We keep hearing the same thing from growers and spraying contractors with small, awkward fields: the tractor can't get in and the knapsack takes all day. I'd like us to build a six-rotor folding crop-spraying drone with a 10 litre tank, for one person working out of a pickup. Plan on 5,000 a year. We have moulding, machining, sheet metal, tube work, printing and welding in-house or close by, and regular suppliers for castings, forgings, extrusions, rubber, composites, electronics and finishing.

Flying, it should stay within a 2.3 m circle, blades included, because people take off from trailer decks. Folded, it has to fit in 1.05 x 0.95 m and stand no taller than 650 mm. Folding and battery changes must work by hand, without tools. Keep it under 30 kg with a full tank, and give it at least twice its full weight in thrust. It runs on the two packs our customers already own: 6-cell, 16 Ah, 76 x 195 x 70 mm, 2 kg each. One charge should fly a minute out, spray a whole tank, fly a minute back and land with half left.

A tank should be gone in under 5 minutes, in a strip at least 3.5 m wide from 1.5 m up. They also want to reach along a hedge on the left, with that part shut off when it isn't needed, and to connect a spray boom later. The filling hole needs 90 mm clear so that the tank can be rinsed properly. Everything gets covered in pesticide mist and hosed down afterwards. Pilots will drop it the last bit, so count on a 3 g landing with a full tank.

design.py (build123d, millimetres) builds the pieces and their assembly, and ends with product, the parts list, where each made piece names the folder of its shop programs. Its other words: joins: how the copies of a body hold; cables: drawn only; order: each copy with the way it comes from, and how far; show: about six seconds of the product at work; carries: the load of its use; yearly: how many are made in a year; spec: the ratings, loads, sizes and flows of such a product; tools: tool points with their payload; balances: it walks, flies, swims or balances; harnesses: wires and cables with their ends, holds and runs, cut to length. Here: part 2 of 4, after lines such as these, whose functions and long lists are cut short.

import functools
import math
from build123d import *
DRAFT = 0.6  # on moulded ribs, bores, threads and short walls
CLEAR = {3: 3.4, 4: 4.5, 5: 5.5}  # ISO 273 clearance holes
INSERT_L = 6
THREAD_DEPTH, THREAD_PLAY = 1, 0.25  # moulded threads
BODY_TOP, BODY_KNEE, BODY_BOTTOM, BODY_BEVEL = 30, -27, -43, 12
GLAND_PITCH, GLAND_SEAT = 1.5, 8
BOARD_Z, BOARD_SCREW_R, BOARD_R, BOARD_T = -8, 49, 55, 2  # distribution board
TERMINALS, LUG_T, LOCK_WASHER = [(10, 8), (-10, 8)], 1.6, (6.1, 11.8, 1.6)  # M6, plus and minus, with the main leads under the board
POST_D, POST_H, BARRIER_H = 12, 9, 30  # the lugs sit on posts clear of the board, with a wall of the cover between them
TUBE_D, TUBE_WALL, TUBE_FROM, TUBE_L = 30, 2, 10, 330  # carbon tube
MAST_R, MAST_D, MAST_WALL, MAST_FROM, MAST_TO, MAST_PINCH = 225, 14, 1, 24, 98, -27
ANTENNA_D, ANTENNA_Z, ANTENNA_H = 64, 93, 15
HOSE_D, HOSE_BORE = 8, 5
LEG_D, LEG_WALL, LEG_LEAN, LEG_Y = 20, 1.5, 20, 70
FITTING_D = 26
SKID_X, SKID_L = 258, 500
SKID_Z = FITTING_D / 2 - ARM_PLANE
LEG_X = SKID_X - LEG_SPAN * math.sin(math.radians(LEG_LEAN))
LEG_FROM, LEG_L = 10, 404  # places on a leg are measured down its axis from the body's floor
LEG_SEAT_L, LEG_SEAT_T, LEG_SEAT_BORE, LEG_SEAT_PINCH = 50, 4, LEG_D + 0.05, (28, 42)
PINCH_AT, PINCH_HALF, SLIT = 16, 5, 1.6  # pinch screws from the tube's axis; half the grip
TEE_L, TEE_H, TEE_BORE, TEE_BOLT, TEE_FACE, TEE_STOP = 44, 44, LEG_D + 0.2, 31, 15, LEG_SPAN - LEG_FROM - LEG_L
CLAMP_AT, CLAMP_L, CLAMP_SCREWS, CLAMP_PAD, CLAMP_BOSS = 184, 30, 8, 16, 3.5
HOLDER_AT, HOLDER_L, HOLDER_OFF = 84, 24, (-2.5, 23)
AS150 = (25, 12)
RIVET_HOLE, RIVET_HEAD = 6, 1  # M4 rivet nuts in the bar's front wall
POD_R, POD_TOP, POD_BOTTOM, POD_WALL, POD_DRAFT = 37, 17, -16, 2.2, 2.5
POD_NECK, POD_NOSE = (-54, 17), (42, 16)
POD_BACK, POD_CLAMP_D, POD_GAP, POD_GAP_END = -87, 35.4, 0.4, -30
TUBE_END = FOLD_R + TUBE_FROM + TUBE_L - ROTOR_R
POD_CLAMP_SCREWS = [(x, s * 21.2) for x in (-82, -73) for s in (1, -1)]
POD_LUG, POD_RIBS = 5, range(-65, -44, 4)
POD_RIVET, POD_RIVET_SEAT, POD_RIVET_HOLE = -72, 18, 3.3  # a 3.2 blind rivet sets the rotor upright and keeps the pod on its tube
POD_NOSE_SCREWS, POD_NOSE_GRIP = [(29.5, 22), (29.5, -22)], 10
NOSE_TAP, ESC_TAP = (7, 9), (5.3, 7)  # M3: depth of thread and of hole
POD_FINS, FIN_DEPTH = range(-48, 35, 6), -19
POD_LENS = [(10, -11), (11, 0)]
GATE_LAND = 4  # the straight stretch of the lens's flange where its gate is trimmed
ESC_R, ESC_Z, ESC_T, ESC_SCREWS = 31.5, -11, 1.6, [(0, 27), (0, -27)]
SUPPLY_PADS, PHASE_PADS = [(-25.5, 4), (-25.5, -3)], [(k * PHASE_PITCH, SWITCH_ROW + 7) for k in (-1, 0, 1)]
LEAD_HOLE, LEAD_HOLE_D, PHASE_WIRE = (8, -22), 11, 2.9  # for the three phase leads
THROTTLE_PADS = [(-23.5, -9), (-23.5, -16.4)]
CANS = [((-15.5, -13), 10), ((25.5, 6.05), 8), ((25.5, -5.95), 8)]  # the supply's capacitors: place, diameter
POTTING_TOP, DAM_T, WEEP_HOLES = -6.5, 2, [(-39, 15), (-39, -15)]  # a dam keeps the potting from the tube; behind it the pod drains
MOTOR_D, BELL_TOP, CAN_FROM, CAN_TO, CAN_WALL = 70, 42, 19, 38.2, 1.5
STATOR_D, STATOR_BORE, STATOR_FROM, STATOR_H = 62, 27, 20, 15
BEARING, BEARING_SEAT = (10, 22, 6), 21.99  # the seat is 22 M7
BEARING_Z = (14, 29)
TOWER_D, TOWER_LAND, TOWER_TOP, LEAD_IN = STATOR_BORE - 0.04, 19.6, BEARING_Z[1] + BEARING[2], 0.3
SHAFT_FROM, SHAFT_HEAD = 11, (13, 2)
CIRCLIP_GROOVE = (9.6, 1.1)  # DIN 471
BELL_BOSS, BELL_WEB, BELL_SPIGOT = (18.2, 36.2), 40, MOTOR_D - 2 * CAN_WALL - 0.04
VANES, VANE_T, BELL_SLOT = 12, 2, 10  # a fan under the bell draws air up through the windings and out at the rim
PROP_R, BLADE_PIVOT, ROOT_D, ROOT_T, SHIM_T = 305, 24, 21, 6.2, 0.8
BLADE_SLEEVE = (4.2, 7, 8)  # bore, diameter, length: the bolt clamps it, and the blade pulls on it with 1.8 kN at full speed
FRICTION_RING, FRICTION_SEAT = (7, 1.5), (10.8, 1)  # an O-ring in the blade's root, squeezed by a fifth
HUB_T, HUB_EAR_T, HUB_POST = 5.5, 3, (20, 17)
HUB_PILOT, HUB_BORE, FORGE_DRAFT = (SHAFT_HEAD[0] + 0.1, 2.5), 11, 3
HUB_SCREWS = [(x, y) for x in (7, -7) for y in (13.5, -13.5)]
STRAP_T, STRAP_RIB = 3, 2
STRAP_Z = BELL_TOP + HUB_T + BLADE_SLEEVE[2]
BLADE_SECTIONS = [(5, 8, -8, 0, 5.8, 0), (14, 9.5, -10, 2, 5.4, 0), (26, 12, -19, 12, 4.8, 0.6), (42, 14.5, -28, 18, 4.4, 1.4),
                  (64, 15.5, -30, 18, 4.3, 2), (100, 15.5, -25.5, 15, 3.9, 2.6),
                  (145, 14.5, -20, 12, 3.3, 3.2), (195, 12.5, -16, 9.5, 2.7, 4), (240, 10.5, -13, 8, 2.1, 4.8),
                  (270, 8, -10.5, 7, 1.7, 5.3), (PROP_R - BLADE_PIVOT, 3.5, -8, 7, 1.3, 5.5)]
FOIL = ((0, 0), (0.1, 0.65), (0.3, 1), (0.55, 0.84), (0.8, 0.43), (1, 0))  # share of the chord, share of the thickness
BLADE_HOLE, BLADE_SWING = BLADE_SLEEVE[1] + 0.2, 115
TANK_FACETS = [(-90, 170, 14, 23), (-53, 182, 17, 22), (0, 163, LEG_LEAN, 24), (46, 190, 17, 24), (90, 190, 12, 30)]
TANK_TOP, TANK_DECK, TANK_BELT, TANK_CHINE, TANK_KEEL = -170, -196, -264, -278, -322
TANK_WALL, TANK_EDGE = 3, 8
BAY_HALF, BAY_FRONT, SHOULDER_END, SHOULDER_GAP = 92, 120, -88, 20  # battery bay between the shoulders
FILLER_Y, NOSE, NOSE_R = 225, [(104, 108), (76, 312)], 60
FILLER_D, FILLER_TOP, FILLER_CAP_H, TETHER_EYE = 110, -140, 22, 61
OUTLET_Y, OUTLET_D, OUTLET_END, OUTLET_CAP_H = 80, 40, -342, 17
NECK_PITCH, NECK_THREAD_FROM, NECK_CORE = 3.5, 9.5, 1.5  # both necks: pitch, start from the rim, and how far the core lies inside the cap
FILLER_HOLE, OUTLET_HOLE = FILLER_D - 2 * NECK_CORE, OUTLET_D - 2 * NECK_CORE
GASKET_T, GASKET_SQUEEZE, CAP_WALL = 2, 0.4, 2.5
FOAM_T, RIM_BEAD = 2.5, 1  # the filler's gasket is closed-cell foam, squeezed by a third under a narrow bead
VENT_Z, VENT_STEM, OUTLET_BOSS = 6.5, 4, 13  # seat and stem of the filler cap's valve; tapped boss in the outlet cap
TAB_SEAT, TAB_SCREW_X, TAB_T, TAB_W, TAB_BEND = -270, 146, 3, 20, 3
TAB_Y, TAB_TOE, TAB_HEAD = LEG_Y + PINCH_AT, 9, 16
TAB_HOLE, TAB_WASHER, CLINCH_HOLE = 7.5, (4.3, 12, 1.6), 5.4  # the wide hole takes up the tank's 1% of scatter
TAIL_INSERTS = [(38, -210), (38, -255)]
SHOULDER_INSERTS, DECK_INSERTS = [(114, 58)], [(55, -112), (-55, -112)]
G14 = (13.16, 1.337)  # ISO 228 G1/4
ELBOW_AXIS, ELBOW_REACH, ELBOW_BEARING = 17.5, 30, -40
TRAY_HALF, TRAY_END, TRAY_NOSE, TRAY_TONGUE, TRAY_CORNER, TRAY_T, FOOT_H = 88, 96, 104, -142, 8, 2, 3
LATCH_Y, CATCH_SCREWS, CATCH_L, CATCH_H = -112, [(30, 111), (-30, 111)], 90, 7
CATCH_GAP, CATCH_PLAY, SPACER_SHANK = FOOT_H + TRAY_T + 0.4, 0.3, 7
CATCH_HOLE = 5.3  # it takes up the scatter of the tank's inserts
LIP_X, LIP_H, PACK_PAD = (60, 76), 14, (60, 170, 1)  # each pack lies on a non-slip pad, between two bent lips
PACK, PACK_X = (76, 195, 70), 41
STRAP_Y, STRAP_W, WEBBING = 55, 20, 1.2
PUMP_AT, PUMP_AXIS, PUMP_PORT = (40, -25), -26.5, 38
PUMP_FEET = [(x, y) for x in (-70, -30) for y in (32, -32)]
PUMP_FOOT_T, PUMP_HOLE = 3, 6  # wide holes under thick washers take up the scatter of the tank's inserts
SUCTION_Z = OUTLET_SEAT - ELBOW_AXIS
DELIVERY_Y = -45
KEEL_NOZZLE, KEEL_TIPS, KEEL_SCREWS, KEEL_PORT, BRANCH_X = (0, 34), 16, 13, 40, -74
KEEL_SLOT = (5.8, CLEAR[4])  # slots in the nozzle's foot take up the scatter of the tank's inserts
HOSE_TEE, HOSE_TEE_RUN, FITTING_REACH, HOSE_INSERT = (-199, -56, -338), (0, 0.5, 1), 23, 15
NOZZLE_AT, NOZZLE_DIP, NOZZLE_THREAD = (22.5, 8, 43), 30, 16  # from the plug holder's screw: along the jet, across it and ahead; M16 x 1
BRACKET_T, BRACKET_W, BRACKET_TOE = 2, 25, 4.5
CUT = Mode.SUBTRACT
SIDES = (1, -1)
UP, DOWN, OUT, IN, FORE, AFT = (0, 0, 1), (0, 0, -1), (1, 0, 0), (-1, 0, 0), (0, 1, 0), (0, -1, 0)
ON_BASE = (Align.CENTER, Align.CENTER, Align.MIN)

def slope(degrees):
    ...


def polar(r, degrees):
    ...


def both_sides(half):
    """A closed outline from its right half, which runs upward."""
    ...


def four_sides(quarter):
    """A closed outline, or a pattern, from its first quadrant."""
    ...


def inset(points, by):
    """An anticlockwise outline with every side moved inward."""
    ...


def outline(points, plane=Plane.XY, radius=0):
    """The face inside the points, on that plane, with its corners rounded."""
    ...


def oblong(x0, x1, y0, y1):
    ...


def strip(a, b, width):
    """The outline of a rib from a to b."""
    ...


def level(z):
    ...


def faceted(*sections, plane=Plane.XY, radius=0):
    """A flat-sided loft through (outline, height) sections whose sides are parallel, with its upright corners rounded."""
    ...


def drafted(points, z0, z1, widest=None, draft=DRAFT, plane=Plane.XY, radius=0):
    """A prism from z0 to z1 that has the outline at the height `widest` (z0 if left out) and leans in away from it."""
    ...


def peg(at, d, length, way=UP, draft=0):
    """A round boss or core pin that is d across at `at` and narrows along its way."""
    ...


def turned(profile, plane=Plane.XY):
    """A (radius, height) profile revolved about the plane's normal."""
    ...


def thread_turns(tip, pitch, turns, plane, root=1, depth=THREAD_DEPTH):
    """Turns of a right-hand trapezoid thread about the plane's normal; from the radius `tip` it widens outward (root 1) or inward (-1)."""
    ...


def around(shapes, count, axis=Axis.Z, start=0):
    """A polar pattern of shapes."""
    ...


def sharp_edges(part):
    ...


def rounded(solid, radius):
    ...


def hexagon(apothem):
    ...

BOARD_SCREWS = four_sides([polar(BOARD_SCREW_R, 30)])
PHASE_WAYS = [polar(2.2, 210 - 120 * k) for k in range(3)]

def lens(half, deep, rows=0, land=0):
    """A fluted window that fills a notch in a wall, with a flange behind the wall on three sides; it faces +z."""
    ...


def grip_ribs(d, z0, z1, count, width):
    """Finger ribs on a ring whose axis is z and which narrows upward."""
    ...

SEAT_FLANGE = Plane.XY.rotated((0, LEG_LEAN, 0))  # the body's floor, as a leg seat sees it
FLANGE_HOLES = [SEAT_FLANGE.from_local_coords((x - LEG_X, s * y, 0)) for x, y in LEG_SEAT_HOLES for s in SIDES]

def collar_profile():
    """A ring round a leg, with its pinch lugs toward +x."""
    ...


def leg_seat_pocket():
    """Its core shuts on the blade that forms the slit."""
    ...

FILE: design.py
def leg_seat_moulding():
    """The leg runs down z; +x is outboard."""
    flange = [(-35, -16), (-11, -27), (-1, -27), (6, -10), (6, 10), (-1, 27), (-11, 27), (-35, 16)]
    with BuildPart() as seat:
        add(peg((0, 0, -LEG_SEAT_L), FITTING_D, LEG_SEAT_L + 12, UP, -DRAFT))
        add(drafted(oblong(0, PINCH_AT + 6, -PINCH_HALF, PINCH_HALF), -LEG_SEAT_L, 0, draft=-DRAFT))
        add(faceted((oblong(-13, 0, -1, 1), 8 - LEG_SEAT_L), (oblong(-33, 0, -1.6, 1.6), 12)))
        extrude(outline(flange, SEAT_FLANGE.offset(-LEG_SEAT_T), 4), 8, dir=UP)
        split(bisect_by=SEAT_FLANGE, keep=Keep.BOTTOM)
        add([peg((0, 0, -LEG_FROM), LEG_D - 1.2, LEG_SEAT_L, DOWN, -0.5), leg_seat_pocket()], mode=CUT)
        add(drafted(oblong(8, 30, -SLIT / 2, SLIT / 2), 0, -LEG_SEAT_L - 1, draft=-0.5), mode=CUT)
    return seat.part


def make_leg_seat():
    with BuildPart() as seat:
        add(leg_seat_moulding())
        add(peg((0, 0, -LEG_FROM), LEG_SEAT_BORE, LEG_SEAT_L, DOWN), mode=CUT)  # milled straight, so that it grips all along
        add([peg((PINCH_AT + 1, -10, -z), CLEAR[3], 20, FORE) for z in LEG_SEAT_PINCH] + [peg(at, CLEAR[3], LEG_SEAT_T, -SEAT_FLANGE.z_dir)
            for at in FLANGE_HOLES], mode=CUT)
    return seat.part


def tee_socket():
    return [peg((0, 0, TEE_STOP), TEE_BORE, 2 * TEE_H, UP, -0.5), peg((0, 0, 0), LEG_D - 3, TEE_STOP, UP, -1)]


def make_skid_tee():
    """The skid runs along y, the leg along +z."""
    with BuildPart() as tee:
        add([peg((0, -TEE_L / 2, 0), FITTING_D, TEE_L, FORE), peg((0, 0, 0), FITTING_D - 0.4, TEE_H)])
        add([peg((s * 9, 0, z), 9, TEE_FACE - 9, (s, 0, 0), 2) for s in SIDES for z in (0, TEE_BOLT)])
        add([peg((0, 0, 0), TEE_BORE, TEE_L, (0, s, 0), -0.5) for s in SIDES] + tee_socket(), mode=CUT)
        add([peg((-20, 0, z), CLEAR[3], 40, OUT) for z in (0, TEE_BOLT)], mode=CUT)
    return tee.part


def collar_cuts(length):
    return [*(peg((0, 0, 0), LEG_D, length, (0, 0, s), -0.5) for s in SIDES), drafted(oblong(5, 30, -SLIT / 2, SLIT / 2), -length, length, 0, -0.5)]


def clamp_nut_pocket():
    return drafted(hexagon(2.85), 0, CLAMP_PAD, draft=-DRAFT, plane=Plane((PINCH_AT, PINCH_HALF, 0), x_dir=OUT, z_dir=FORE))


def make_tank_clamp():
    """The leg runs along z. The middle screw pinches the collar; the outer two go on through a hollow pad at +y into the tank's tab."""
    with BuildPart() as clamp:
        extrude(collar_profile(), CLAMP_L / 2, both=True, taper=1)
        add(drafted(oblong(6, PINCH_AT + 7, 0, CLAMP_PAD), -CLAMP_L / 2, CLAMP_L / 2, 0, 0.5))
        add([peg((PINCH_AT, 1 - PINCH_HALF, s * CLAMP_SCREWS), 7.8, CLAMP_BOSS + 1, AFT, 1) for s in SIDES])
        window = [(12.5, 5), (PINCH_AT + 4.2, 5), (PINCH_AT + 4.2, CLAMP_PAD - 3), (9, CLAMP_PAD - 3), (9, 10)]
        add([*collar_cuts(CLAMP_L), drafted(window, -CLAMP_L, CLAMP_L, 0, -DRAFT)], mode=CUT)
        add(drafted(oblong(PINCH_AT - 4.5, PINCH_AT + 5, PINCH_HALF - 1, CLAMP_PAD - 1), -4.8, 4.8, 0))
        add(clamp_nut_pocket(), mode=CUT)
        add([peg((PINCH_AT, -10, k * CLAMP_SCREWS), CLEAR[4 if k else 3], 30, FORE) for k in (-1, 0, 1)], mode=CUT)
    return clamp.part


def make_plug_holder():
    """A collar with a frame at +y that takes a mated pair of AS150 plugs."""
    frame = [(HOLDER_OFF[0] + x, HOLDER_OFF[1] + y) for x, y in four_sides([(AS150[0] / 2 + 0.3, AS150[1] / 2 + 0.3)])]
    with BuildPart() as holder:
        extrude(collar_profile(), HOLDER_L / 2, both=True, taper=DRAFT)
        add([drafted(points, -HOLDER_L / 2, HOLDER_L / 2, 0) for points in (inset(frame, -2.4), oblong(4, 6.6, 9, 16), oblong(-6.6, -4, 9, 16))])
        add([*collar_cuts(HOLDER_L), drafted(frame, -HOLDER_L, HOLDER_L, 0, -DRAFT), peg((PINCH_AT, -10, 0), CLEAR[3], 20, FORE)], mode=CUT)
    return holder.part


POD_SIDE = [POD_NECK, polar(POD_R, 125), polar(POD_R, 52), POD_NOSE]


def pod_form(by, height):
    """The pod's drum with its neck and nose, set in by `by` and drafted away from the parting."""
    neck, rear, front, nose = inset([(x, -y) for x, y in POD_SIDE] + POD_SIDE[::-1], by)[:4]
    half = [Edge.make_line(neck, rear), Edge.make_three_point_arc(rear, (0, by - POD_R), front), Edge.make_line(front, nose)]
    plan = Face(Wire([*half, *(edge.mirror(Plane.XZ) for edge in half), *(Edge.make_line((x, y), (x, -y)) for x, y in (neck, nose))]))
    prism = Solid.extrude(plan.fillet_2d(6 - by, plan.vertices()), (0, 0, height))
    return prism.draft(prism.faces().sort_by(Axis.Z)[1:-1], Plane((0, 0, 0), z_dir=(0, 0, height)), POD_DRAFT)


def pod_room(side):
    room = pod_form(POD_WALL, (POD_TOP if side > 0 else -POD_BOTTOM) - POD_WALL)
    return room.fillet(0.8, room.faces().sort_by(Axis.Z)[-1].edges())


def pod_shell(side):
    """What both halves of the pod share, drawn upward from the parting: shell, half clamp, lugs and bosses."""
    with BuildPart() as shell:
        add(pod_form(0, POD_TOP if side > 0 else -POD_BOTTOM))
        fillet(shell.faces().sort_by(Axis.Z)[-1].edges(), 1.5)
        add(turned([(0, POD_BACK - 0.6), (POD_CLAMP_D / 2, POD_BACK), (POD_CLAMP_D / 2, TUBE_END - 0.5), (0, TUBE_END + 6)], Plane.YZ))
        split(bisect_by=Plane.XY)
        extrude(outline(oblong(POD_BACK + 1, -68, -25.4, 25.4), radius=3), POD_LUG + (side < 0), taper=POD_DRAFT)
        add([drafted(oblong(*flange), 0, 2.4, draft=POD_DRAFT) for flange in ((-70, -42, -22.5, 22.5), (-8, 8, -POD_R - 0.3, POD_R + 0.3))])
        add([faceted((oblong(x - 1.2, x + 1.2, -22.3, 22.3), 1), (oblong(x - 0.7, x + 0.7, -16, 16), 12)) for x in POD_RIBS])
        add(peg((POD_RIVET, 0, 0), 10, POD_RIVET_SEAT, UP, POD_DRAFT))
        add([peg((x, y, 0), 8, POD_NOSE_GRIP + 1 + side, UP, POD_DRAFT) for x, y in POD_NOSE_SCREWS])
        add(pod_room(side).cut(*(peg((x, y, 0), 9, POD_TOP, UP, -POD_DRAFT) for x, y in POD_NOSE_SCREWS)), mode=CUT)
        add(peg((TUBE_END, 0, 0), TUBE_D, 60, IN), mode=CUT)
        extrude(outline(oblong(POD_BACK - 2, POD_GAP_END, -30, 30)), POD_GAP, mode=CUT)  # so that the halves squeeze the tube
    return shell.part


def blind_m3(at, way, thread, depth):
    return turned([(0, 0), (1.5, 0), (1.5, thread), (1.25, thread), (1.25, depth - 0.45), (0, depth)], Plane(at, z_dir=way))


def make_pod_base():
    seat, land, (low, high), width = BEARING_SEAT / 2, TOWER_LAND / 2, BEARING_Z, BEARING[2]
    with BuildPart() as base:
        add(pod_shell(1))
        add(turned([(0, low), (14.4, low), (15, POD_TOP - 1), (14.8, STATOR_FROM), (TOWER_D / 2, STATOR_FROM),
                    (TOWER_D / 2, TOWER_TOP), (0, TOWER_TOP)]))
        add(turned([(0, low), (seat + LEAD_IN, low), (seat, low + LEAD_IN), (seat, low + width), (land, low + width), (land, high), (seat, high),
                    (seat, TOWER_TOP - LEAD_IN), (seat + LEAD_IN, TOWER_TOP), (0, TOWER_TOP)]), mode=CUT)
        add([peg((x, y, 0), CLEAR[3], POD_LUG) for x, y in POD_CLAMP_SCREWS] + [peg((*LEAD_HOLE, 12), LEAD_HOLE_D, 6, UP, 4)], mode=CUT)
        add(peg((POD_RIVET, 0, 0), POD_RIVET_HOLE, POD_RIVET_SEAT), mode=CUT)
        add([blind_m3((x, y, 0), UP, *NOSE_TAP) for x, y in POD_NOSE_SCREWS], mode=CUT)  # M3
    return base.part


def board_bosses():
    return [peg((x, y, POD_BOTTOM + 1), 7, ESC_Z - POD_BOTTOM - 1, UP, 4) for x, y in ESC_SCREWS]


def potting_dam():
    return drafted(oblong(TUBE_END + 0.5, TUBE_END + 0.5 + DAM_T, -POD_R, POD_R), POTTING_TOP, POD_BOTTOM + 1, draft=-POD_DRAFT)


def make_pod_cover():
    with BuildPart() as fins:
        add([drafted(oblong(x - 1.1, x + 1.1, -40, 40), POD_BOTTOM + 1, FIN_DEPTH, draft=3) for x in POD_FINS])
        add(drafted(strip((POD_FINS[0], 0), (POD_FINS[-1], 0), 2.2), POD_BOTTOM + 1, FIN_DEPTH, draft=3))
        add(pod_form(1.7, FIN_DEPTH - 1), mode=Mode.INTERSECT)
    with BuildPart() as cover:
        add(pod_shell(-1).mirror(Plane.XY))
        add([fins.part, potting_dam() & pod_form(1, POD_BOTTOM)])
        add(board_bosses() + [peg((x, y, POD_BOTTOM + 1), 7, 4.8, DOWN, 4) for x, y in ESC_SCREWS])
        add([peg((x, y, POTTING_TOP), 2.5, 15, DOWN) for x, y in WEEP_HOLES], mode=CUT)
        add(peg((TUBE_END, 0, 0), TUBE_D, 60, IN), mode=CUT)
        extrude(outline(both_sides(POD_LENS), Plane.YZ.offset(POD_NOSE[0])), 4, both=True, mode=CUT)
        add([peg((x, y, 0), 3, POD_LUG + 1, DOWN) for x, y in POD_CLAMP_SCREWS], mode=CUT)  # M3
        add([blind_m3((x, y, ESC_Z), DOWN, *ESC_TAP) for x, y in ESC_SCREWS], mode=CUT)  # M3
        add([turned([(0, 0), (1.7, 0), (1.7, -POD_NOSE_GRIP), (3, -POD_NOSE_GRIP), (3.7, -22), (0, -22)], Plane((x, y, 0)))
             for x, y in POD_NOSE_SCREWS], mode=CUT)
    return cover.part


def make_pod_lens():
    return lens(POD_LENS, 4.5, land=GATE_LAND)


def make_speed_controller():
    with BuildPart() as board:
        Cylinder(ESC_R, ESC_T, align=ON_BASE)
        with Locations(*ESC_SCREWS):
            Hole(3.2 / 2)
        with Locations(*SUPPLY_PADS, *PHASE_PADS):
            Hole(2.7 / 2)
    return board.part


def make_thermal_pad():
    with BuildPart() as pad:
        Box(42, 10, ESC_Z - POD_BOTTOM - POD_WALL, align=ON_BASE)
    return pad.part


def make_potting():
    """Clear silicone, poured over the speed controller as high as the dam. It closes round the leads and the capacitors."""
    top = ESC_Z + ESC_T
    standing = [*CANS, *((at, 4.6) for at in SUPPLY_PADS), *((at, PHASE_WIRE) for at in PHASE_PADS), *((at, 1) for at in THROTTLE_PADS)]
    with BuildPart() as potting:
        add(pod_room(-1).mirror(Plane.XY))
        extrude(outline(oblong(TUBE_END + DAM_T, POD_NOSE[0], -POD_R, POD_R), level(POTTING_TOP)), POD_BOTTOM, mode=Mode.INTERSECT)
        add([potting_dam(), *board_bosses(), *(peg((x, y, 0), 9, POD_TOP, DOWN, -POD_DRAFT) for x, y in POD_NOSE_SCREWS)], mode=CUT)
        add([peg((0, 0, ESC_Z), 2 * ESC_R, ESC_T), THERMAL_PAD * make_thermal_pad(), POD_LENS_AT * make_pod_lens()], mode=CUT)
        add([peg((x, y, top), 5.7, 1.7) for x, y in ESC_SCREWS] + [peg((x, y, top), d, 5) for (x, y), d in standing], mode=CUT)
    return potting.part


def make_phase_seal():
    return solid_of(peg((0, 0, 0), LEAD_HOLE_D, 4, DOWN), less=[peg((x, y, 0), PHASE_WIRE, 4, DOWN) for x, y in PHASE_WAYS])


def make_pod_rivet():
    """As set: its tail has swelled behind the tube's wall."""
    grip = POD_RIVET_SEAT - TUBE_D / 2 + TUBE_WALL + 0.1
    return solid_of(turned([(0.9, 1), (2.2, 0.8), (3.25, 0.2), (3.25, 0), (1.6, 0), (1.6, -grip), (2.4, -grip - 0.15), (2.4, -grip - 1.2),
                            (1.6, -grip - 2), (0.9, -grip - 2)]))


def make_stator():
    with BuildPart() as stator:
        with BuildSketch():
            Circle(STATOR_D / 2)
            Circle(STATOR_D / 2 - 1.5, mode=CUT)
            with PolarLocations(STATOR_D / 2, 24, 7.5):
                Rectangle(6, 1.8, mode=CUT)
            Circle(20)
            Circle(STATOR_BORE / 2, mode=CUT)
        extrude(amount=STATOR_H)
        add(around([Solid.extrude(outline([(19.5, -2.2), (29.6, -3.1), (29.6, 3.1), (19.5, 2.2)], level(-2)), (0, 0, STATOR_H + 4))], 24))  # coils
    return stator.part


def make_magnet_ring():
    bore = MOTOR_D / 2 - CAN_WALL
    with BuildPart() as ring:
        add(turned([(bore, CAN_FROM), (MOTOR_D / 2, CAN_FROM), (MOTOR_D / 2, CAN_TO - 0.4), (MOTOR_D / 2 - 0.4, CAN_TO), (bore, CAN_TO)]))
        with BuildSketch(level(STATOR_FROM)):
            with PolarLocations(bore - 0.9, 28):
                Rectangle(2.4, 5.6)
        extrude(amount=STATOR_H)
    return ring.part


def bell_casting(stock=0):
    """With `stock`, as cast: the bore and the spigot for the magnet ring are drafted and have that much on them."""
    bore, rim, spigot = BEARING[0] / 2, MOTOR_D / 2, BELL_SPIGOT / 2
    boss_r, boss_z = BELL_BOSS
    with BuildPart() as bell:
        add(turned([(bore - 2 * stock, TOWER_TOP), (6.8, TOWER_TOP), (7, boss_z), (boss_r, boss_z), (boss_r + 0.2, BELL_WEB),
                    (spigot - 2.4, BELL_WEB), (spigot - 2.2, boss_z), (spigot + stock, boss_z), (spigot + 1.5 * stock, CAN_TO),
                    (rim - 0.06, CAN_TO), (rim, BELL_WEB), (rim - 0.04, BELL_TOP - 0.7), (rim - 2, BELL_TOP), (bore - 0.8 * stock, BELL_TOP)]))
        slot = drafted(strip((spigot - 4, 0), (rim + 1, 0), BELL_SLOT), BELL_WEB, boss_z - 1, draft=-POD_DRAFT)
        add(around([slot], VANES, start=180 / VANES), mode=CUT)
        add(around([drafted(strip((boss_r - 1, 0), (spigot - 1, 0), VANE_T), BELL_WEB + 1, CAN_TO, draft=POD_DRAFT)], VANES))
    return bell.part


def make_bell():
    with BuildPart() as bell:
        add(bell_casting())
        with Locations(*HUB_SCREWS):
            Hole(3 / 2)  # M3
    return bell.part


def shaft_profile():
    """From the tip to the head; the last length is 0.03 tight in the bell."""
    r, (head, head_h) = BEARING[0] / 2, SHAFT_HEAD
    return [(r - 0.5, SHAFT_FROM), (r, SHAFT_FROM + 0.5), (r, TOWER_TOP), (r + 0.015, TOWER_TOP + 0.5), (r + 0.015, BELL_TOP),
            (head / 2, BELL_TOP), (head / 2, BELL_TOP + head_h)]


def make_motor_shaft():
    groove, width = CIRCLIP_GROOVE
    with BuildPart() as shaft:
        add(turned([(0, SHAFT_FROM), *shaft_profile(), (0, BELL_TOP + SHAFT_HEAD[1])]))
        add(turned(oblong(groove / 2, groove, BEARING_Z[0] - width, BEARING_Z[0])), mode=CUT)
    return shaft.part


def hub_blank():
    with BuildPart() as hub:
        with BuildSketch():
            SlotCenterToCenter(2 * BLADE_PIVOT, ROOT_D)
        extrude(amount=HUB_T, taper=FORGE_DRAFT)
        with BuildSketch():
            with GridLocations(2 * HUB_SCREWS[0][0], 0, 2, 1):
                SlotCenterToCenter(2 * HUB_SCREWS[0][1], 8.4, rotation=90)
        extrude(amount=HUB_EAR_T, taper=FORGE_DRAFT)
        with BuildSketch(level(HUB_T)):
            RectangleRounded(*HUB_POST, 2.5)
        extrude(amount=STRAP_Z - BELL_TOP - HUB_T, taper=FORGE_DRAFT)
    return hub.part


def make_hub():
    with BuildPart() as hub:
        add(hub_blank())
        Hole(HUB_BORE / 2)
        add(peg((0, 0, 0), *HUB_PILOT), mode=CUT)  # centred by the shaft's head
        with Locations(*HUB_SCREWS):
            Hole(CLEAR[3] / 2)
        with GridLocations(2 * BLADE_PIVOT, 0, 2, 1):
            Hole(4 / 2)  # M4
    return hub.part


def make_hub_strap():
    with BuildPart() as strap:
        with BuildSketch():
            SlotCenterToCenter(2 * BLADE_PIVOT, ROOT_D)
        extrude(amount=STRAP_T, taper=6)
        with BuildSketch(level(STRAP_T)):
            SlotCenterToCenter(2 * BLADE_PIVOT, 12)
        extrude(amount=STRAP_RIB, taper=20)
        with GridLocations(2 * BLADE_PIVOT, 0, 2, 1):
            Hole(BLADE_SLEEVE[0] / 2)
    return strap.part


def camber_line(section, hand):
    """Points from the leading to the trailing edge, each with half of the thickness there."""
    x, lead, trail, angle, thick, rise = section
    points = []
    for share, fullness in FOIL:
        y = lead + share * (trail - lead)
        camber = 0.008 * angle * (lead - trail) * share * (1 - share)
        points.append((Vector(x, hand * y, rise + y * slope(angle) + camber), 0.4 + (thick / 2 - 0.4) * fullness))
    return points


def blade(hand):
    """hand: 1 turns anticlockwise, seen from above."""
    foils = []
    for section in BLADE_SECTIONS:
        back, face = ([p + Vector(0, 0, s * half) for p, half in camber_line(section, 1)] for s in SIDES)
        skins = [Edge.make_spline(skin, parameters=[share for share, _ in FOIL]) for skin in (back, face)]
        foils.append(Face(Wire([skins[0], Edge.make_line(back[-1], face[-1]), skins[1], Edge.make_line(face[0], back[0])])))
    with BuildPart() as wing:
        loft(foils)
        add([peg((0, 0, 0), ROOT_D, ROOT_T / 2, (0, 0, s), 1) for s in SIDES])
        Hole(BLADE_HOLE / 2)
        add(peg((0, 0, ROOT_T / 2), *FRICTION_SEAT, DOWN), mode=CUT)
        if hand < 0:
            mirror(about=Plane.XZ, mode=Mode.REPLACE)
    return wing.part


def make_blade_ccw():
    return blade(1)


def make_blade_cw():
    return blade(-1)


def facet(bearing, reach, z, lean, by=0):
    """A plane through the point `reach` out on that bearing at height z, whose normal rises by `lean`."""
    normal = (*polar(math.cos(math.radians(lean)), bearing), math.sin(math.radians(lean)))
    return Plane((*polar(reach, bearing), z), x_dir=(*polar(1, bearing + 90), 0), z_dir=normal).offset(-by)


def battery_bay(by):
    """What is taken from the tank's top: the bay, the deck behind it and a gap in each shoulder."""
    far, gap = 190, SHOULDER_GAP
    plan = both_sides([(far, -220), (far, SHOULDER_END), (BAY_HALF, SHOULDER_END), (BAY_HALF, -gap), (far, -gap), (far, gap),
                       (BAY_HALF, gap), (BAY_HALF, BAY_FRONT)])
    bay = drafted(inset(plan, -by * slope(32.5)), TANK_DECK - by, TANK_TOP + 8, draft=-25)
    for front, radius in ((False, 8 - by), (True, 16 + by)):
        uprights = [e for e in sharp_edges(bay) if abs((e % 0).Z) > 0.5 and abs(e.center().X) < BAY_HALF + 30]
        bay = bay.fillet(radius, [e for e in uprights if (e.center().Y > BAY_FRONT) == front])
    return bay.fillet(3 + by, [e for e in bay.edges().group_by(Axis.Z)[0] if abs(e.center().X) < far - 5 and e.center().Y > -200])


FILLER_RIM, OUTLET_RIM = Plane((0, FILLER_Y, FILLER_TOP), x_dir=FORE, z_dir=UP), Plane((0, OUTLET_Y, OUTLET_END), x_dir=FORE, z_dir=DOWN)
CHIN = (90, 170, TANK_BELT + 4, -62)  # the underside of the nose

@functools.cache
def tank_form(by=0):
    """The tank as a solid; `by` sets every face inward."""
    with BuildPart() as nose:
        add(drafted(inset(both_sides(NOSE), by), TANK_KEEL, TANK_TOP - by, draft=7))
        fillet([e for e in nose.edges() if e.center().Y > FILLER_Y + 40 and abs((e % 0).Z) > 0.5], NOSE_R - by)
        split(bisect_by=facet(*CHIN, by), keep=Keep.BOTTOM)
        fillet([e for e in sharp_edges(nose.part) if e.center().Z < TANK_TOP - 10], 7 - by)
    with BuildPart() as form:
        extrude(outline(oblong(-250, 250, -250, 250), level(TANK_KEEL + TANK_EDGE)), TANK_TOP - TANK_KEEL)
        panels = []
        for bearing, reach, lean, bottom in TANK_FACETS:
            for way in {bearing % 360, (180 - bearing) % 360}:
                for plane in (facet(way, reach, TANK_BELT, lean), facet(way, reach, TANK_BELT, -8), facet(way, reach - 2, TANK_CHINE, bottom - 90)):
                    split(bisect_by=plane.offset(-TANK_EDGE), keep=Keep.BOTTOM)
                if -90 < bearing <= 0:  # a stiffening recess in each flank and rear corner
                    panels.append(drafted(inset([(-19, 26), (-13, 20), (13, 20), (19, 26), (19, 130), (-19, 130)], -by * slope(17.5)),
                                          -4 - by, 2, draft=-55, plane=facet(way, reach, TANK_BELT, lean)))
        offset(amount=TANK_EDGE - by, kind=Kind.ARC)
        split(bisect_by=level(TANK_TOP - by), keep=Keep.BOTTOM)
        add(nose.part)
        fillet(form.edges().group_by(Axis.Z)[-1], 6.5 - by)
        add(battery_bay(by), mode=CUT)
        fillet([e for e in sharp_edges(form.part) if e.center().Y < BAY_FRONT + 20], 5 - by)
        pockets = [drafted(inset(oblong(x - 36, x + 36, y - 35, y + 35), -by * slope(35)), TAB_SEAT + by, TANK_KEEL - 10, draft=-20)
                   for x, y in four_sides([(TAB_SCREW_X + 20, TAB_Y + 20)])]
        add(panels + [rounded(pocket, 5 + by) for pocket in pockets], mode=CUT)
        fillet([e for e in sharp_edges(form.part) if abs(e.center().X) > NOSE[0][0] + 10 and e.center().Z < TANK_BELT - 3], 4.5 - by)
        seat = peg((0, 0, 2), 5 + 2 * by, INSERT_L + 3 + by, DOWN)  # a blind boss for each insert
        seat = seat.fillet(by, seat.edges().sort_by(Axis.Z)[:1]) if by else seat
        add([place * seat for place in tank_inserts()], mode=CUT)
    return form.part


def facing(at, way=UP):
    return Plane(at, z_dir=way).location


def tank_inserts():
    """M4 inserts, with z out of the tank: for tabs, pump, nozzle, catch and latch, and the spare ones on deck, tail and shoulders."""
    _, reach, lean, _ = TANK_FACETS[0]
    places = [facing((x, y, TAB_SEAT), DOWN) for x, y in four_sides([(TAB_SCREW_X, TAB_Y)])]
    places += [facing((PUMP_AT[0] + x, PUMP_AT[1] + y, TANK_KEEL), DOWN) for x, y in PUMP_FEET]
    places += [facing((KEEL_NOZZLE[0], KEEL_NOZZLE[1] + s * KEEL_SCREWS, TANK_KEEL), DOWN) for s in SIDES]
    places += [facing((x, y, TANK_DECK)) for x, y in (*CATCH_SCREWS, (0, LATCH_Y), *DECK_INSERTS)] + [facing((x, y, TANK_TOP))
        for x, y in four_sides(SHOULDER_INSERTS)]
    return places + [facing((s * x, (z - TANK_BELT) * slope(lean) - reach, z), (0, -1, slope(lean))) for x, z in TAIL_INSERTS for s in SIDES]


FILLER_GASKET, OUTLET_GASKET = (FILLER_HOLE - 8, FILLER_D - 0.4, FOAM_T), (OUTLET_HOLE - 7, OUTLET_D - 0.4, GASKET_T)


def make_tank():
    with BuildPart() as tank:
        add(tank_form())
        add([tank_form(TANK_WALL), peg((0, FILLER_Y, TANK_TOP), FILLER_HOLE, 5, DOWN), peg((0, OUTLET_Y, TANK_KEEL), OUTLET_HOLE, 5)], mode=CUT)
    return tank.part


def screw_cap(thread, height):
    """A cup whose ceiling is z = 0 and whose skirt hangs down; its thread runs between the neck's turns."""
    r = thread / 2
    with BuildPart() as cup:
        add(turned([(0, 0), (r, 0), (r + height * slope(0.5), 0.8 - height), (r + 0.8, -height), (r + 3.1, -height),
                    (r + 2.6, CAP_WALL - 1.5), (r + 1.1, CAP_WALL), (0, CAP_WALL)]))
        start = Plane((0, 0, GASKET_SQUEEZE - GASKET_T - NECK_THREAD_FROM), x_dir=IN)
        for turn in thread_turns(r - NECK_CORE + THREAD_PLAY, NECK_PITCH, 2, start):
            add(turn)
    return cup.part


def make_filler_cap():
    with BuildPart() as cap:
        add([screw_cap(FILLER_D, FILLER_CAP_H), *grip_ribs(FILLER_D + 6, -FILLER_CAP_H, 0, 12, 13), peg((0, 0, 1), 32, 8, UP, 3)])
        add([turned([(44, 1), (47, 1), (46.5, CAP_WALL + 1.5), (44.5, CAP_WALL + 1.5)]),
             *around([drafted(strip((13, s * 7), (45, s * 7), 2), 1, CAP_WALL + 1.2) for s in SIDES], 3)])
        add([peg((0, 0, 0), 27, VENT_Z, UP, 3), peg((0, 0, 0), VENT_STEM, 10), *(peg((0, s * 4.8, 0), 2, 10) for s in SIDES)], mode=CUT)  # the vent
    return cap.part


def neck(d, height):
    """A threaded neck whose rim is z = 0; its flange lies on the tank, and its pilot in the hole."""
    r, foot = d / 2 - NECK_CORE, -height - TANK_WALL
    with BuildPart() as fitting:
        add(turned([(r - 2.9, foot), (r - 0.2, foot), (r - 0.05, -height), (r + 4.45, -height), (r + 4.5, CAP_WALL - height),
                    (r, CAP_WALL - height), (r, -1), (r - 0.8, 0), (r - 0.8 - RIM_BEAD, 0), (r - 2.55, -1)]))
        for turn in thread_turns(d / 2 - THREAD_PLAY, NECK_PITCH, 2, level(-NECK_THREAD_FROM), root=-1):
            add(turn)
    return fitting.part


def make_filler_neck():
    with BuildPart() as filler:
        add(neck(FILLER_D, FILLER_TOP - TANK_TOP))
        with BuildSketch(level(TANK_TOP - FILLER_TOP)):
            with Locations((TETHER_EYE, 0)):
                Circle(5)
                Circle(2, mode=CUT)
        extrude(amount=CAP_WALL)
    return filler.part


def make_outlet_neck():
    return neck(OUTLET_D, TANK_KEEL - OUTLET_END)


def make_outlet_cap():
    with BuildPart() as cap:
        add([screw_cap(OUTLET_D, OUTLET_CAP_H), *grip_ribs(OUTLET_D + 5.4, -OUTLET_CAP_H, 0, 16, 2), peg((0, 0, 0), 20, OUTLET_BOSS, DOWN, DRAFT)])
        Hole(G14[0] / 2)  # G1/4
    return cap.part


def ring(bore, d, t):
    with BuildPart() as flat:
        with BuildSketch():
            Circle(d / 2)
            Circle(bore / 2, mode=CUT)
        extrude(amount=t)
    return flat.part


def make_filler_gasket():
    return ring(*FILLER_GASKET)


def make_outlet_gasket():
    return ring(*OUTLET_GASKET)


TAB_CORNER = SKID_X - (TAB_SEAT - SKID_Z) * slope(LEG_LEAN) - (CLAMP_PAD + TAB_T) / math.cos(math.radians(LEG_LEAN)) - TAB_SCREW_X
# From a tab's corner up to the middle of its clamp
TAB_RISE = (BODY_BOTTOM - TAB_SEAT) / math.cos(math.radians(LEG_LEAN)) - (CLAMP_PAD + TAB_T) * slope(LEG_LEAN) - CLAMP_AT
TAB_UPRIGHT = Plane((TAB_CORNER, 0, 0), x_dir=(-slope(LEG_LEAN), 0, 1), z_dir=(1, 0, slope(LEG_LEAN)))


def make_tank_tab():
    """The foot lies under z = 0 with its screw at the origin; the upright leans with the leg."""
    head = [TAB_UPRIGHT.from_local_coords((TAB_RISE + TAB_HEAD, 0, t)) for t in (0, TAB_T)]
    heel = TAB_CORNER + TAB_T * slope(45 + LEG_LEAN / 2)
    with BuildPart() as tab:
        with BuildSketch(Plane.XZ) as side:
            add(outline([(-TAB_TOE, 0), (TAB_CORNER, 0), *((p.X, p.Z) for p in head), (heel, -TAB_T), (-TAB_TOE, -TAB_T)]))
            fillet(side.vertices().sort_by_distance((heel, -TAB_T, 0))[0], TAB_BEND + TAB_T)
            fillet(side.vertices().sort_by_distance((TAB_CORNER, 0, 0))[0], TAB_BEND)
        extrude(amount=TAB_W / 2, both=True)
        add([peg((0, 0, 0), TAB_HOLE, TAB_T, DOWN), *(TAB_UPRIGHT * peg((TAB_RISE + s * CLAMP_SCREWS, 0, 0), CLINCH_HOLE, TAB_T) for s in SIDES)],
            mode=CUT)
    return tab.part


def tray_outline(lip=0):
    """(x, y, radius) corners; two horns lead the tray onto the ends of the catch. With `lip`, the blank, whose lips are that long."""
    horn = CATCH_L / 2 + CATCH_PLAY
    ear = [(LIP_X[0], TRAY_END, 0), (LIP_X[0], TRAY_END + lip, 2), (LIP_X[1], TRAY_END + lip, 2), (LIP_X[1], TRAY_END, 0)] if lip else []
    half = [(20, TRAY_TONGUE, TRAY_CORNER), (42, -TRAY_END, TRAY_CORNER), *((x, -y, r) for x, y, r in ear),
            (TRAY_HALF, -TRAY_END, TRAY_CORNER), (TRAY_HALF, TRAY_END, TRAY_CORNER), *reversed(ear),
            (horn + 10, TRAY_END, 2), (horn + 10, TRAY_NOSE + 9, 2), (horn + 4, TRAY_NOSE + 9, 2), (horn, TRAY_NOSE + 4, 2), (horn, TRAY_NOSE, 0.7)]
    return [*half, *((-x, y, r) for x, y, r in reversed(half))]


TRAY_SLOTS = [((s * x, k * STRAP_Y), STRAP_W + 6, 3, 90) for x in (60, 70, PACK_X + PACK[0] / 2 + 1) for s in SIDES
              for k in (-1, 0, 1)]  # place, length, width, angle
TRAY_SLOTS += [((0, k * STRAP_Y), STRAP_W + 6, 3, 90) for k in (-1, 0, 1)] + [((s * 34, 15 * k - 67.5), 44, 4.5, -s * 35)
    for s in SIDES for k in range(10)]
TRAY_HOLES = [((0, LATCH_Y), SPACER_SHANK), ((0, LATCH_Y - 17), 16)]


def make_battery_tray():
    inner, outer = TRAY_END + TRAY_T, TRAY_END + 2 * TRAY_T
    with BuildPart() as lip:
        with BuildSketch(Plane.YZ.offset(LIP_X[0])) as side:
            add(outline([(TRAY_END - 1, 0), (outer, 0), (outer, LIP_H), (inner, LIP_H), (inner, TRAY_T), (TRAY_END - 1, TRAY_T)]))
            fillet(side.vertices().sort_by_distance((outer, 0, 0))[0], 2 * TRAY_T)
            fillet(side.vertices().sort_by_distance((inner, TRAY_T, 0))[0], TRAY_T)
        extrude(amount=LIP_X[1] - LIP_X[0])
        fillet(lip.edges().group_by(Axis.Z)[-1].filter_by(Axis.Y), 2)
    with BuildPart() as tray:
        with BuildSketch() as plan:
            add(outline([(x, y) for x, y, _ in tray_outline()]))
            for x, y, radius in tray_outline():
                fillet(plan.vertices().sort_by_distance((x, y, 0))[0], radius)
            for place, length, width, angle in TRAY_SLOTS:
                with Locations(place):
                    SlotOverall(length, width, rotation=angle, mode=CUT)
            for place, d in TRAY_HOLES:
                with Locations(place):
                    Circle(d / 2, mode=CUT)
        extrude(amount=TRAY_T)
        add(around([lip.part, lip.part.mirror(Plane.YZ)], 2))
    return tray.part


CATCH_SECTION = [(TRAY_NOSE + 0.5, 0), (TRAY_NOSE + 13, 0), (TRAY_NOSE + 13, CATCH_H), (TRAY_NOSE + 2, CATCH_H), (TRAY_NOSE - 4.5, CATCH_H + 1.2),
                 (TRAY_NOSE - 4.5, CATCH_GAP + 1.4), (TRAY_NOSE - 2.5, CATCH_GAP), (TRAY_NOSE + 0.5, CATCH_GAP)]


def make_tray_catch():
    with BuildPart() as catch:
        extrude(outline(CATCH_SECTION, Plane.YZ), CATCH_L / 2, both=True)
        with Locations(*CATCH_SCREWS):
            Hole(CATCH_HOLE / 2)
    return catch.part


def make_distribution_board():
    with BuildPart() as board:
        with BuildSketch():
            RegularPolygon(BOARD_R, 6, rotation=30)
        extrude(amount=BOARD_T)
        with Locations(*BOARD_SCREWS):
            Hole(3.2 / 2)
        with Locations(*TERMINALS):
            Hole(6.4 / 2)
    return board.part


def screw(kind, d, length):
    """ISO 4762 cap, ISO 7380 button, ISO 10642 countersunk or a pan-head tapping screw."""
    r, tip = d / 2, [(0, -length), (0.38 * d, -length), (d / 2, 0.12 * d - length)]
    if kind == "ISO4762":
        head = {3: 5.5, 4: 7, 5: 8.5}[d] / 2
        profile = [*tip, (r, 0), (head, 0), (head, 0.9 * d), (head - 0.1 * d, d), (0, d)]
    elif kind == "ISO7380":
        head = {3: 5.7, 4: 7.6, 6: 10.5}[d] / 2
        profile = [*tip, (r, 0), (head, 0), (head, 0.08 * d), (0.85 * head, 0.3 * d), (0.45 * head, 0.55 * d), (0, 0.55 * d)]
    elif kind == "ISO10642":
        profile = [*tip, (r, -0.62 * d), (1.12 * d, 0), (0, 0)]
    else:
        profile = [(0, -length), (0.3, -length), (r, 0.8 * d - length), (r, 0), (0.95 * d, 0), (0.95 * d, 0.48 * d),
                   (0.62 * d, 0.83 * d), (0, 0.83 * d)]
    with BuildPart() as fastener:
        add(turned(profile))
        with BuildSketch(level(profile[-1][1])):
            RegularPolygon(d * (0.46 if kind == "ISO4762" else 0.37), 6)
        extrude(amount=-0.4 * d, mode=CUT)
    return fastener.part


def nut(d, flats, height, collar=0):
    with BuildPart() as fastener:
        with BuildSketch():
            RegularPolygon(flats / 2, 6, major_radius=False)
        extrude(amount=height)
        if collar:
            Cylinder(0.47 * flats, collar, align=ON_BASE)
        Hole(d / 2)
    return fastener.part


def solid_of(*shapes, less=()):
    """A bought part that is only a few plain bodies and hollows."""
    with BuildPart() as unit:
        add(shapes)
        if less:
            add(less, mode=CUT)
    return unit.part


def o_ring(bore, cord):
    return solid_of(Solid.make_torus((bore + cord) / 2, cord / 2))


def make_rivet_nut():
    """M4, as set in the crossbar's wall."""
    fold = [(3, -LEG_WALL), (4, -LEG_WALL), (4, -LEG_WALL - 1.2), (2.95, -LEG_WALL - 1.2)]
    return solid_of(turned([(2.35, RIVET_HEAD), (4.5, RIVET_HEAD), (4.5, 0), (3, 0), *fold, (2.95, -8), (2, -8), (2, -3.5), (2.35, -3.5)]))


def insert(d):
    return solid_of(turned(oblong(d / 2, d / 2 + 0.5, -INSERT_L, 0)))


def make_clinch_nut():
    return solid_of(turned([(2, -0.9), (CLINCH_HOLE / 2, -0.9), (CLINCH_HOLE / 2, 0), (3.95, 0), (3.95, 2), (2, 2)]))


def make_terminal_post():
    """It stands on z = 0, with a pilot in the board."""
    return solid_of(peg((0, 0, 0), POST_D, POST_H), peg((0, 0, 0), 6.3, BOARD_T, DOWN), less=[peg((0, 0, 1), 6, POST_H)])


def gland(d, flats, height, grip):
    """It seats on z = 0; the cap nut closes its seal on the lead."""
    r, bore = flats / 2, 0.33 * d
    body = turned([(bore, -GLAND_SEAT), (d / 2, -GLAND_SEAT), (d / 2, 8), (r - 0.3, 8), (r - 0.3, height - 5), (r - 3, height),
                   (grip / 2, height), (grip / 2, height - 8), (bore, height - 9)])
    return solid_of(body, nut(d - 1, flats, 4), Pos(0, 0, 7) * nut(d - 1, flats, height - 14))


def make_circlip():
    r = CIRCLIP_GROOVE[0] / 2
    with BuildPart() as clip:
        with BuildSketch():
            with Locations((0, 0.36)):
                Circle(r + 1.44)
            with Locations((2.7, -6), (-2.7, -6)):
                Circle(1.6)
                Circle(0.75, mode=CUT)
            Circle(r, mode=CUT)
            Rectangle(2.4, 10, align=(Align.CENTER, Align.MAX), mode=CUT)
        extrude(amount=1)
    return clip.part


def make_skid_plug():
    r, bore = LEG_D / 2, LEG_D / 2 - LEG_WALL + 0.03
    return solid_of(turned([(0, 3), (r - 1.2, 3), (r, 1.8), (r, 0), (bore, 0), (bore, -10), (bore - 1, -11), (bore - 2, -11), (bore - 2, 0), (0, 0)]))


# Sockets of the bought controls: name -> end (1 nose, -1 tail), x, height, plug
PLUG_FACE = {"Dupont 3": (2.9, 8), "JST GH 3": (5.4, 4.6), "JST GH 4": (6.6, 4.6), "JST GH 6": (9.1, 4.6), "XT30": (10.6, 5.6), "U.FL": (3.3, 3.3)}
CONTROLLER_PORTS = {**{f"M{n}": (-1, x, 16, "Dupont 3") for n, x in zip((2, 3, 4, 5, 6, 1), range(-15, 16, 6))},
                    "lamp": (-1, -7, 4.5, "JST GH 4"), "can": (-1, 7, 4.5, "JST GH 4"), "link": (1, -7, 4.5, "JST GH 3"),
                    "power": (1, 16, 12, "JST GH 4"), "pump": (1, 5, 12, "Dupont 3"), "gnss": (1, -6, 14, "JST GH 6"), "rc": (1, -18, 10, "Dupont 3")}
POWER_MODULE_PORTS = {"in": (1, 7, 7, "XT30"), "out": (1, -8, 9, "JST GH 4")}
RECEIVER_PORTS = {"sbus": (1, 0, 6.5, "Dupont 3"), "link": (1, -9, 6.5, "JST GH 3"), "aerial": (-1, -8, 8, "U.FL")}
CAN_HUB_PORTS = {"in": (1, -20, 8, "XT30"), "can": (1, 20, 8, "JST GH 4")}


def control_box(size, ports):
    width, length, height = size
    with BuildPart() as box:
        with BuildSketch():
            RectangleRounded(width, length, 3)
        extrude(amount=height)
        chamfer(box.faces().sort_by(Axis.Z)[-1].edges(), 0.8)
        for end, x, z, plug in ports.values():
            with Locations((x, end * length / 2, z)):
                Box(PLUG_FACE[plug][0], 13, PLUG_FACE[plug][1], mode=CUT)
    return box.part


def make_antenna():
    r = ANTENNA_D / 2
    with BuildPart() as puck:
        Cylinder(r, ANTENNA_H, align=ON_BASE)
        fillet(puck.edges().filter_by(GeomType.CIRCLE), 6.5)
        add([peg((0, 0, 1), MAST_D + 5, 8, DOWN), drafted([(-5, r - 3), (5, r - 3), (0, r + 3)], 5, 10)])  # socket, and the pointer to the nose
        add([peg((0, 0, MAST_TO - ANTENNA_Z), MAST_D + 0.1, 20, DOWN), turned(oblong(r - 9, r - 8, ANTENNA_H - 0.5, ANTENNA_H))], mode=CUT)
    return puck.part


def make_whip():
    knuckle = (0, 0, 16)
    return solid_of(turned([(0, -9), (3.175, -9), (3.175, 0), (4.5, 0), (6, 3), (6, 12), (0, 12)]), Solid.make_sphere(9, Plane(knuckle)),
                    peg(knuckle, 5, 86, (0, slope(16), 1), 0.8))


def make_battery():
    width, length, height = PACK
    with BuildPart() as pack:
        Box(width, length, height)
        fillet(pack.edges(), 5)
        with BuildSketch(Plane.XZ.offset(length / 2)):
            RectangleRounded(width - 14, height - 14, 6)
        extrude(amount=-1.5, mode=CUT)
        with BuildSketch():  # pull loop
            with Locations((0, 3 - length / 2)):
                Ellipse(28, 11)
                Ellipse(26.5, 9.5, mode=CUT)
        extrude(amount=9, both=True)
    return pack.part


def make_tray_mat():
    with BuildPart() as pad:
        Box(*PACK_PAD, align=ON_BASE)
    return pad.part


def make_balance_plug():
    with BuildPart() as plug:
        add([drafted(oblong(-11.5, 11.5, -4, 4), 0, -14), drafted(oblong(-9.9, 9.9, -2.1, 2.1), -14, -20)])
        add([peg((2.5 * k, 0, -20), 1, 4) for k in range(-3, 4)], mode=CUT)
    return plug.part


def make_battery_strap():
    half = PACK_X + PACK[0] / 2
    bundle = oblong(-half, half, 0, TRAY_T + PACK_PAD[2] + PACK[2])
    with BuildPart() as strap:
        with BuildSketch(Plane.XZ) as loop:
            add(outline(inset(bundle, -WEBBING)))
            add(outline(bundle), mode=CUT)
            fillet(loop.vertices().group_by(Axis.Y)[-2], 5)
            fillet(loop.vertices().group_by(Axis.Y)[-1], 5 + WEBBING)
        extrude(amount=STRAP_W / 2, both=True)
    return strap.part


def make_latch_spacer():
    """Its knurled shank is pressed into the tray from below, so that it comes out with it."""
    r = SPACER_SHANK / 2 + 0.02
    return solid_of(turned([(2.15, 0), (5, 0), (6, 1), (6, FOOT_H), (r, FOOT_H), (r, FOOT_H + TRAY_T), (2.15, FOOT_H + TRAY_T)]))


def make_latch_screw():
    return solid_of(turned([(0, -10), (2, -10), (2, 0), (4, 0), (4, 6), (8, 6), (8, 9), (7.5, 9.5), (0, 9.5)]),
                    less=around([peg((8.2, 0, 5), 1.2, 5)], 20))


def make_strainer():
    slots = around([Solid.make_box(6, 2.5, 20, Plane((8, -1.25, 2)))], 10)
    return solid_of(turned([(4.2, -7), (G14[0] / 2, -7), (G14[0] / 2, 0), (11.5, 0), (11.5, 26), (0, 26), (0, 24.5),
                            (9.5, 24.5), (9.5, 2), (4.2, 2)]), less=slots)


def make_vent_valve():
    """Its skirt lies under the vent holes and lets air in; the duckbill on its hollow stem lets it out from 0.01 bar."""
    r = VENT_STEM / 2
    return solid_of(turned([(0.8, -1.4), (2.5, -1.3), (7, -0.3), (7, 0.1), (6, 0), (r, 0), (r, CAP_WALL), (r + 0.5, CAP_WALL),
                            (0.6, CAP_WALL + 3), (0, CAP_WALL + 3), (0, CAP_WALL + 2.5), (0.8, CAP_WALL)]))


def push_in_port(at, way, tube=HOSE_D, reach=FITTING_REACH, depth=HOSE_INSERT):
    """The body and the hollow of one push-in port, with its release collar; the collet bites into the hose."""
    r, plane = tube / 2, Plane(at, z_dir=way)
    body = turned([(0, 0), (r + 2.4, 0), (r + 3.2, 8), (r + 3.2, reach - 3), (r + 1, reach - 3), (r + 1, reach - 2),
                   (r + 2.4, reach - 2), (r + 2.4, reach), (0, reach)], plane)
    return body, turned([(0, -2), (0.65 * r, -2), (0.65 * r, reach - depth), (r, reach - depth), (r, reach - 7),
                         (r - 0.2, reach - 7), (r - 0.2, reach - 4), (r, reach - 2), (r, reach), (0, reach)], plane)


def make_outlet_elbow():
    body, hollow = push_in_port((0, 0, ELBOW_AXIS), OUT, 12, ELBOW_REACH)
    stud = turned([(0, -7), (G14[0] / 2, -7), (G14[0] / 2, 3), (7.5, 5.5), (9.5, 6), (9.5, ELBOW_AXIS + 7), (7, ELBOW_AXIS + 10),
                   (0, ELBOW_AXIS + 10)])
    return solid_of(stud, nut(8, 16, 5.5), body, less=[hollow, peg((0, 0, -7), 8.4, ELBOW_AXIS + 12)])


def make_hose_tee():
    ports = [push_in_port((0, 0, 0), way) for way in (UP, DOWN)] + [push_in_port((1, 0, 0), OUT, reach=FITTING_REACH - 1)]
    return solid_of(*(body for body, _ in ports), less=[hollow for _, hollow in ports])


def make_nozzle_body():
    """The hose enters at the origin, inside the bulkhead thread; the spray leaves along +z."""
    body, hollow = push_in_port((0, 0, FITTING_REACH - HOSE_INSERT), DOWN)
    return solid_of(body, peg((0, 0, -5), NOZZLE_THREAD, 28), Pos(0, 0, BRACKET_T) * nut(8, 19, 5), peg((0, 0, 23), 10, 22),
                    peg((0, 0, 45), 15, 7, UP, 10), less=[hollow, peg((0, 0, 0), 4, 49), peg((0, 0, 49), 1.6, 3)])


def bracket_outline(end):
    """The bracket's strip as far as x = end; one corner of its toe is cut to lie against the plug holder's collar."""
    near, far = (NOZZLE_AT[1] + s * BRACKET_W / 2 for s in (-1, 1))
    return [(-0.9, near), (end, near), (end, far), (8, far), (-BRACKET_TOE, BRACKET_TOE), (-BRACKET_TOE, -1.5)]


def make_nozzle_bracket():
    """Its foot lies on z = 0, with the screw at the origin; slackened, it turns about that to aim the jet."""
    (reach, aside, high), t = NOZZLE_AT, BRACKET_T
    top = high + BRACKET_W / 2
    with BuildPart() as bracket:
        with BuildSketch(Plane.XZ) as side:
            add(outline([(-BRACKET_TOE, 0), (reach + t, 0), (reach + t, top), (reach, top), (reach, t), (-BRACKET_TOE, t)]))
            fillet(side.vertices().sort_by_distance((reach + t, 0, 0))[0], 2 * t)
            fillet(side.vertices().sort_by_distance((reach, t, 0))[0], t)
        extrude(amount=BRACKET_W, both=True)
        extrude(outline(bracket_outline(reach + 2 * t)), top, mode=Mode.INTERSECT)
        add([peg((0, 0, 0), 3.2, t), peg(NOZZLE_AT, NOZZLE_THREAD + 0.4, t, OUT)], mode=CUT)
    return bracket.part


def make_nozzle_cap():
    return solid_of(peg((0, 0, 10), 26, 16), drafted(oblong(-19, 19, -2.5, 2.5), 12, 26), less=[peg((0, 0, 10), 16, 13), peg((0, 0, 10), 10, 16)])


def make_keel_nozzle():
    """Hung under z = 0 by its foot; the hose enters from -x, and both tips spray straight down."""
    run = SUCTION_Z - TANK_KEEL
    body, hollow = push_in_port((FITTING_REACH - KEEL_PORT, 0, run), IN)
    tips = [(s * KEEL_TIPS, 0, run) for s in SIDES]
    with BuildPart() as holder:
        with BuildSketch():
            SlotCenterToCenter(2 * KEEL_SCREWS, 13, rotation=90)
            with GridLocations(0, 2 * KEEL_SCREWS, 1, 2):
                SlotOverall(*KEEL_SLOT, rotation=90, mode=CUT)
        extrude(amount=-3)
        add([peg((0, 0, 0), 12, -run, DOWN), peg((-KEEL_TIPS - 9, 0, run), 17, 2 * KEEL_TIPS + 18, OUT), body])
        add([peg(at, d, length, DOWN) for at in tips for d, length in ((16, 23), (10, 29))])
        add([hollow, peg((-KEEL_TIPS - 2, 0, run), 5, 2 * KEEL_TIPS + 5, OUT)], mode=CUT)
        add([peg(at, d, length, DOWN) for at in tips for d, length in ((4, 27), (1.6, 29))], mode=CUT)
    return holder.part


def make_boom_coupling():
    """A self-sealing elbow socket, shut until a boom's plug goes in; the hose enters at the origin."""
    corner = (0, 0, 16)
    ports = [push_in_port((0, 0, FITTING_REACH - HOSE_INSERT), DOWN), push_in_port(corner, OUT, 10, 22, 12)]
    return solid_of(peg((0, 0, 7), 18, 19), *(body for body, _ in ports), less=[hollow for _, hollow in ports])


def make_pump():
    """Hung under z = 0 by its foot; the head is at x = 0, the motor toward -x."""
    axis, port = Plane((0, 0, PUMP_AXIS), z_dir=OUT), SUCTION_Z - TANK_KEEL
    delivery, hollow = push_in_port((0, DELIVERY_Y, port), IN)
    with BuildPart() as pump:
        add(turned([(0, -98), (23, -98), (25, -96), (25, -52), (25.5, -52), (25.5, -44), (22, -42), (22, -18), (0, -18)], axis))
        extrude(outline(oblong(-25, 25, -25, 25), axis.offset(-20), 8), 45)
        extrude(outline(oblong(-78, -22, -38, 38), radius=5), -PUMP_FOOT_T)
        extrude(outline(oblong(-74, -26, -10, 10)), -12)
        add([peg((0, 0, port), 8, PUMP_PORT, FORE), peg((0, PUMP_PORT - 6, port), 8.8, 6, FORE, 3), peg((0, 0, port), 15, 80, AFT),
             peg((0, -78, port), 19, 12, AFT), delivery])  # inlet barb; outlet with its bleed cap
        add([axis * peg((x, y, 25), 6, 2) for x, y in four_sides([(18, 18)])])
        add([peg((0, -50, port), 5.6, 90, FORE), hollow, axis * peg((0, 0, -92), 41, 36), axis * peg((0, 0, -98), 8.05, 74)], mode=CUT)
        add([peg((x, y, 0), PUMP_HOLE, PUMP_FOOT_T, DOWN) for x, y in PUMP_FEET], mode=CUT)
    return pump.part


def make_pump_rotor():
    return solid_of(peg((-91.9, 0, PUMP_AXIS), 40, 35.8, OUT), peg((-97, 0, PUMP_AXIS), 8, 72.9, OUT))


def hose(d, bore, *legs):
    """A hose through (place, way, straight length) legs, curving between them."""
    legs = [(Vector(at), Vector(way).normalized(), length) for at, way, length in legs]
    with BuildPart() as tube:
        with BuildLine() as path:
            for (at, way, length), following in zip(legs, [*legs[1:], None]):
                if length:
                    Line(at, at + way * length)
                if following:
                    start, (end, onward, _) = at + way * length, following
                    handle = (end - start).length * 0.38
                    Bezier(start, start + way * handle, end - onward * handle, end)
        with BuildSketch(Plane(legs[0][0], z_dir=legs[0][1])):
            Circle(d / 2)
            Circle(bore / 2, mode=CUT)
        sweep(path=path.wire())
    return tube.part


def leg_plane(side, end, down=0):
    """On a leg's axis: z runs up the leg and x outboard. side: 1 right; end: 1 nose."""
    return Plane((side * LEG_X, end * LEG_Y, BODY_BOTTOM), x_dir=(side, 0, slope(LEG_LEAN)), z_dir=(-side * slope(LEG_LEAN), 0, 1)).offset(-down)


LEG_CLIPS = (225, 160)
NOZZLE_WAY = (-1, 0, -slope(NOZZLE_DIP))
BRACKET = Plane(leg_plane(-1, -1, HOLDER_AT).from_local_coords((PINCH_AT, -PINCH_HALF, 0)), x_dir=NOZZLE_WAY, z_dir=FORE)
NOZZLE = BRACKET.from_local_coords(NOZZLE_AT)
TEE_PLANE = Plane(HOSE_TEE, x_dir=OUT, z_dir=HOSE_TEE_RUN)
BRANCH = Plane((BRANCH_X, PUMP_AT[1] + DELIVERY_Y, SUCTION_Z), x_dir=FORE, z_dir=IN)
HOSE_STOP = FITTING_REACH - HOSE_INSERT


def make_suction_hose():
    way = Vector(polar(1, ELBOW_BEARING))
    start = Vector(0, OUTLET_Y, SUCTION_Z) + way * (ELBOW_REACH - HOSE_INSERT)
    return hose(12, 8, (start, way, HOSE_INSERT + 2), ((PUMP_AT[0], PUMP_AT[1] + PUMP_PORT + 2, SUCTION_Z), AFT, 14))


def make_delivery_hose():
    start = (PUMP_AT[0] - HOSE_STOP, PUMP_AT[1] + DELIVERY_Y, SUCTION_Z)
    return hose(HOSE_D, HOSE_BORE, (start, IN, PUMP_AT[0] - BRANCH_X - 2 * HOSE_STOP))
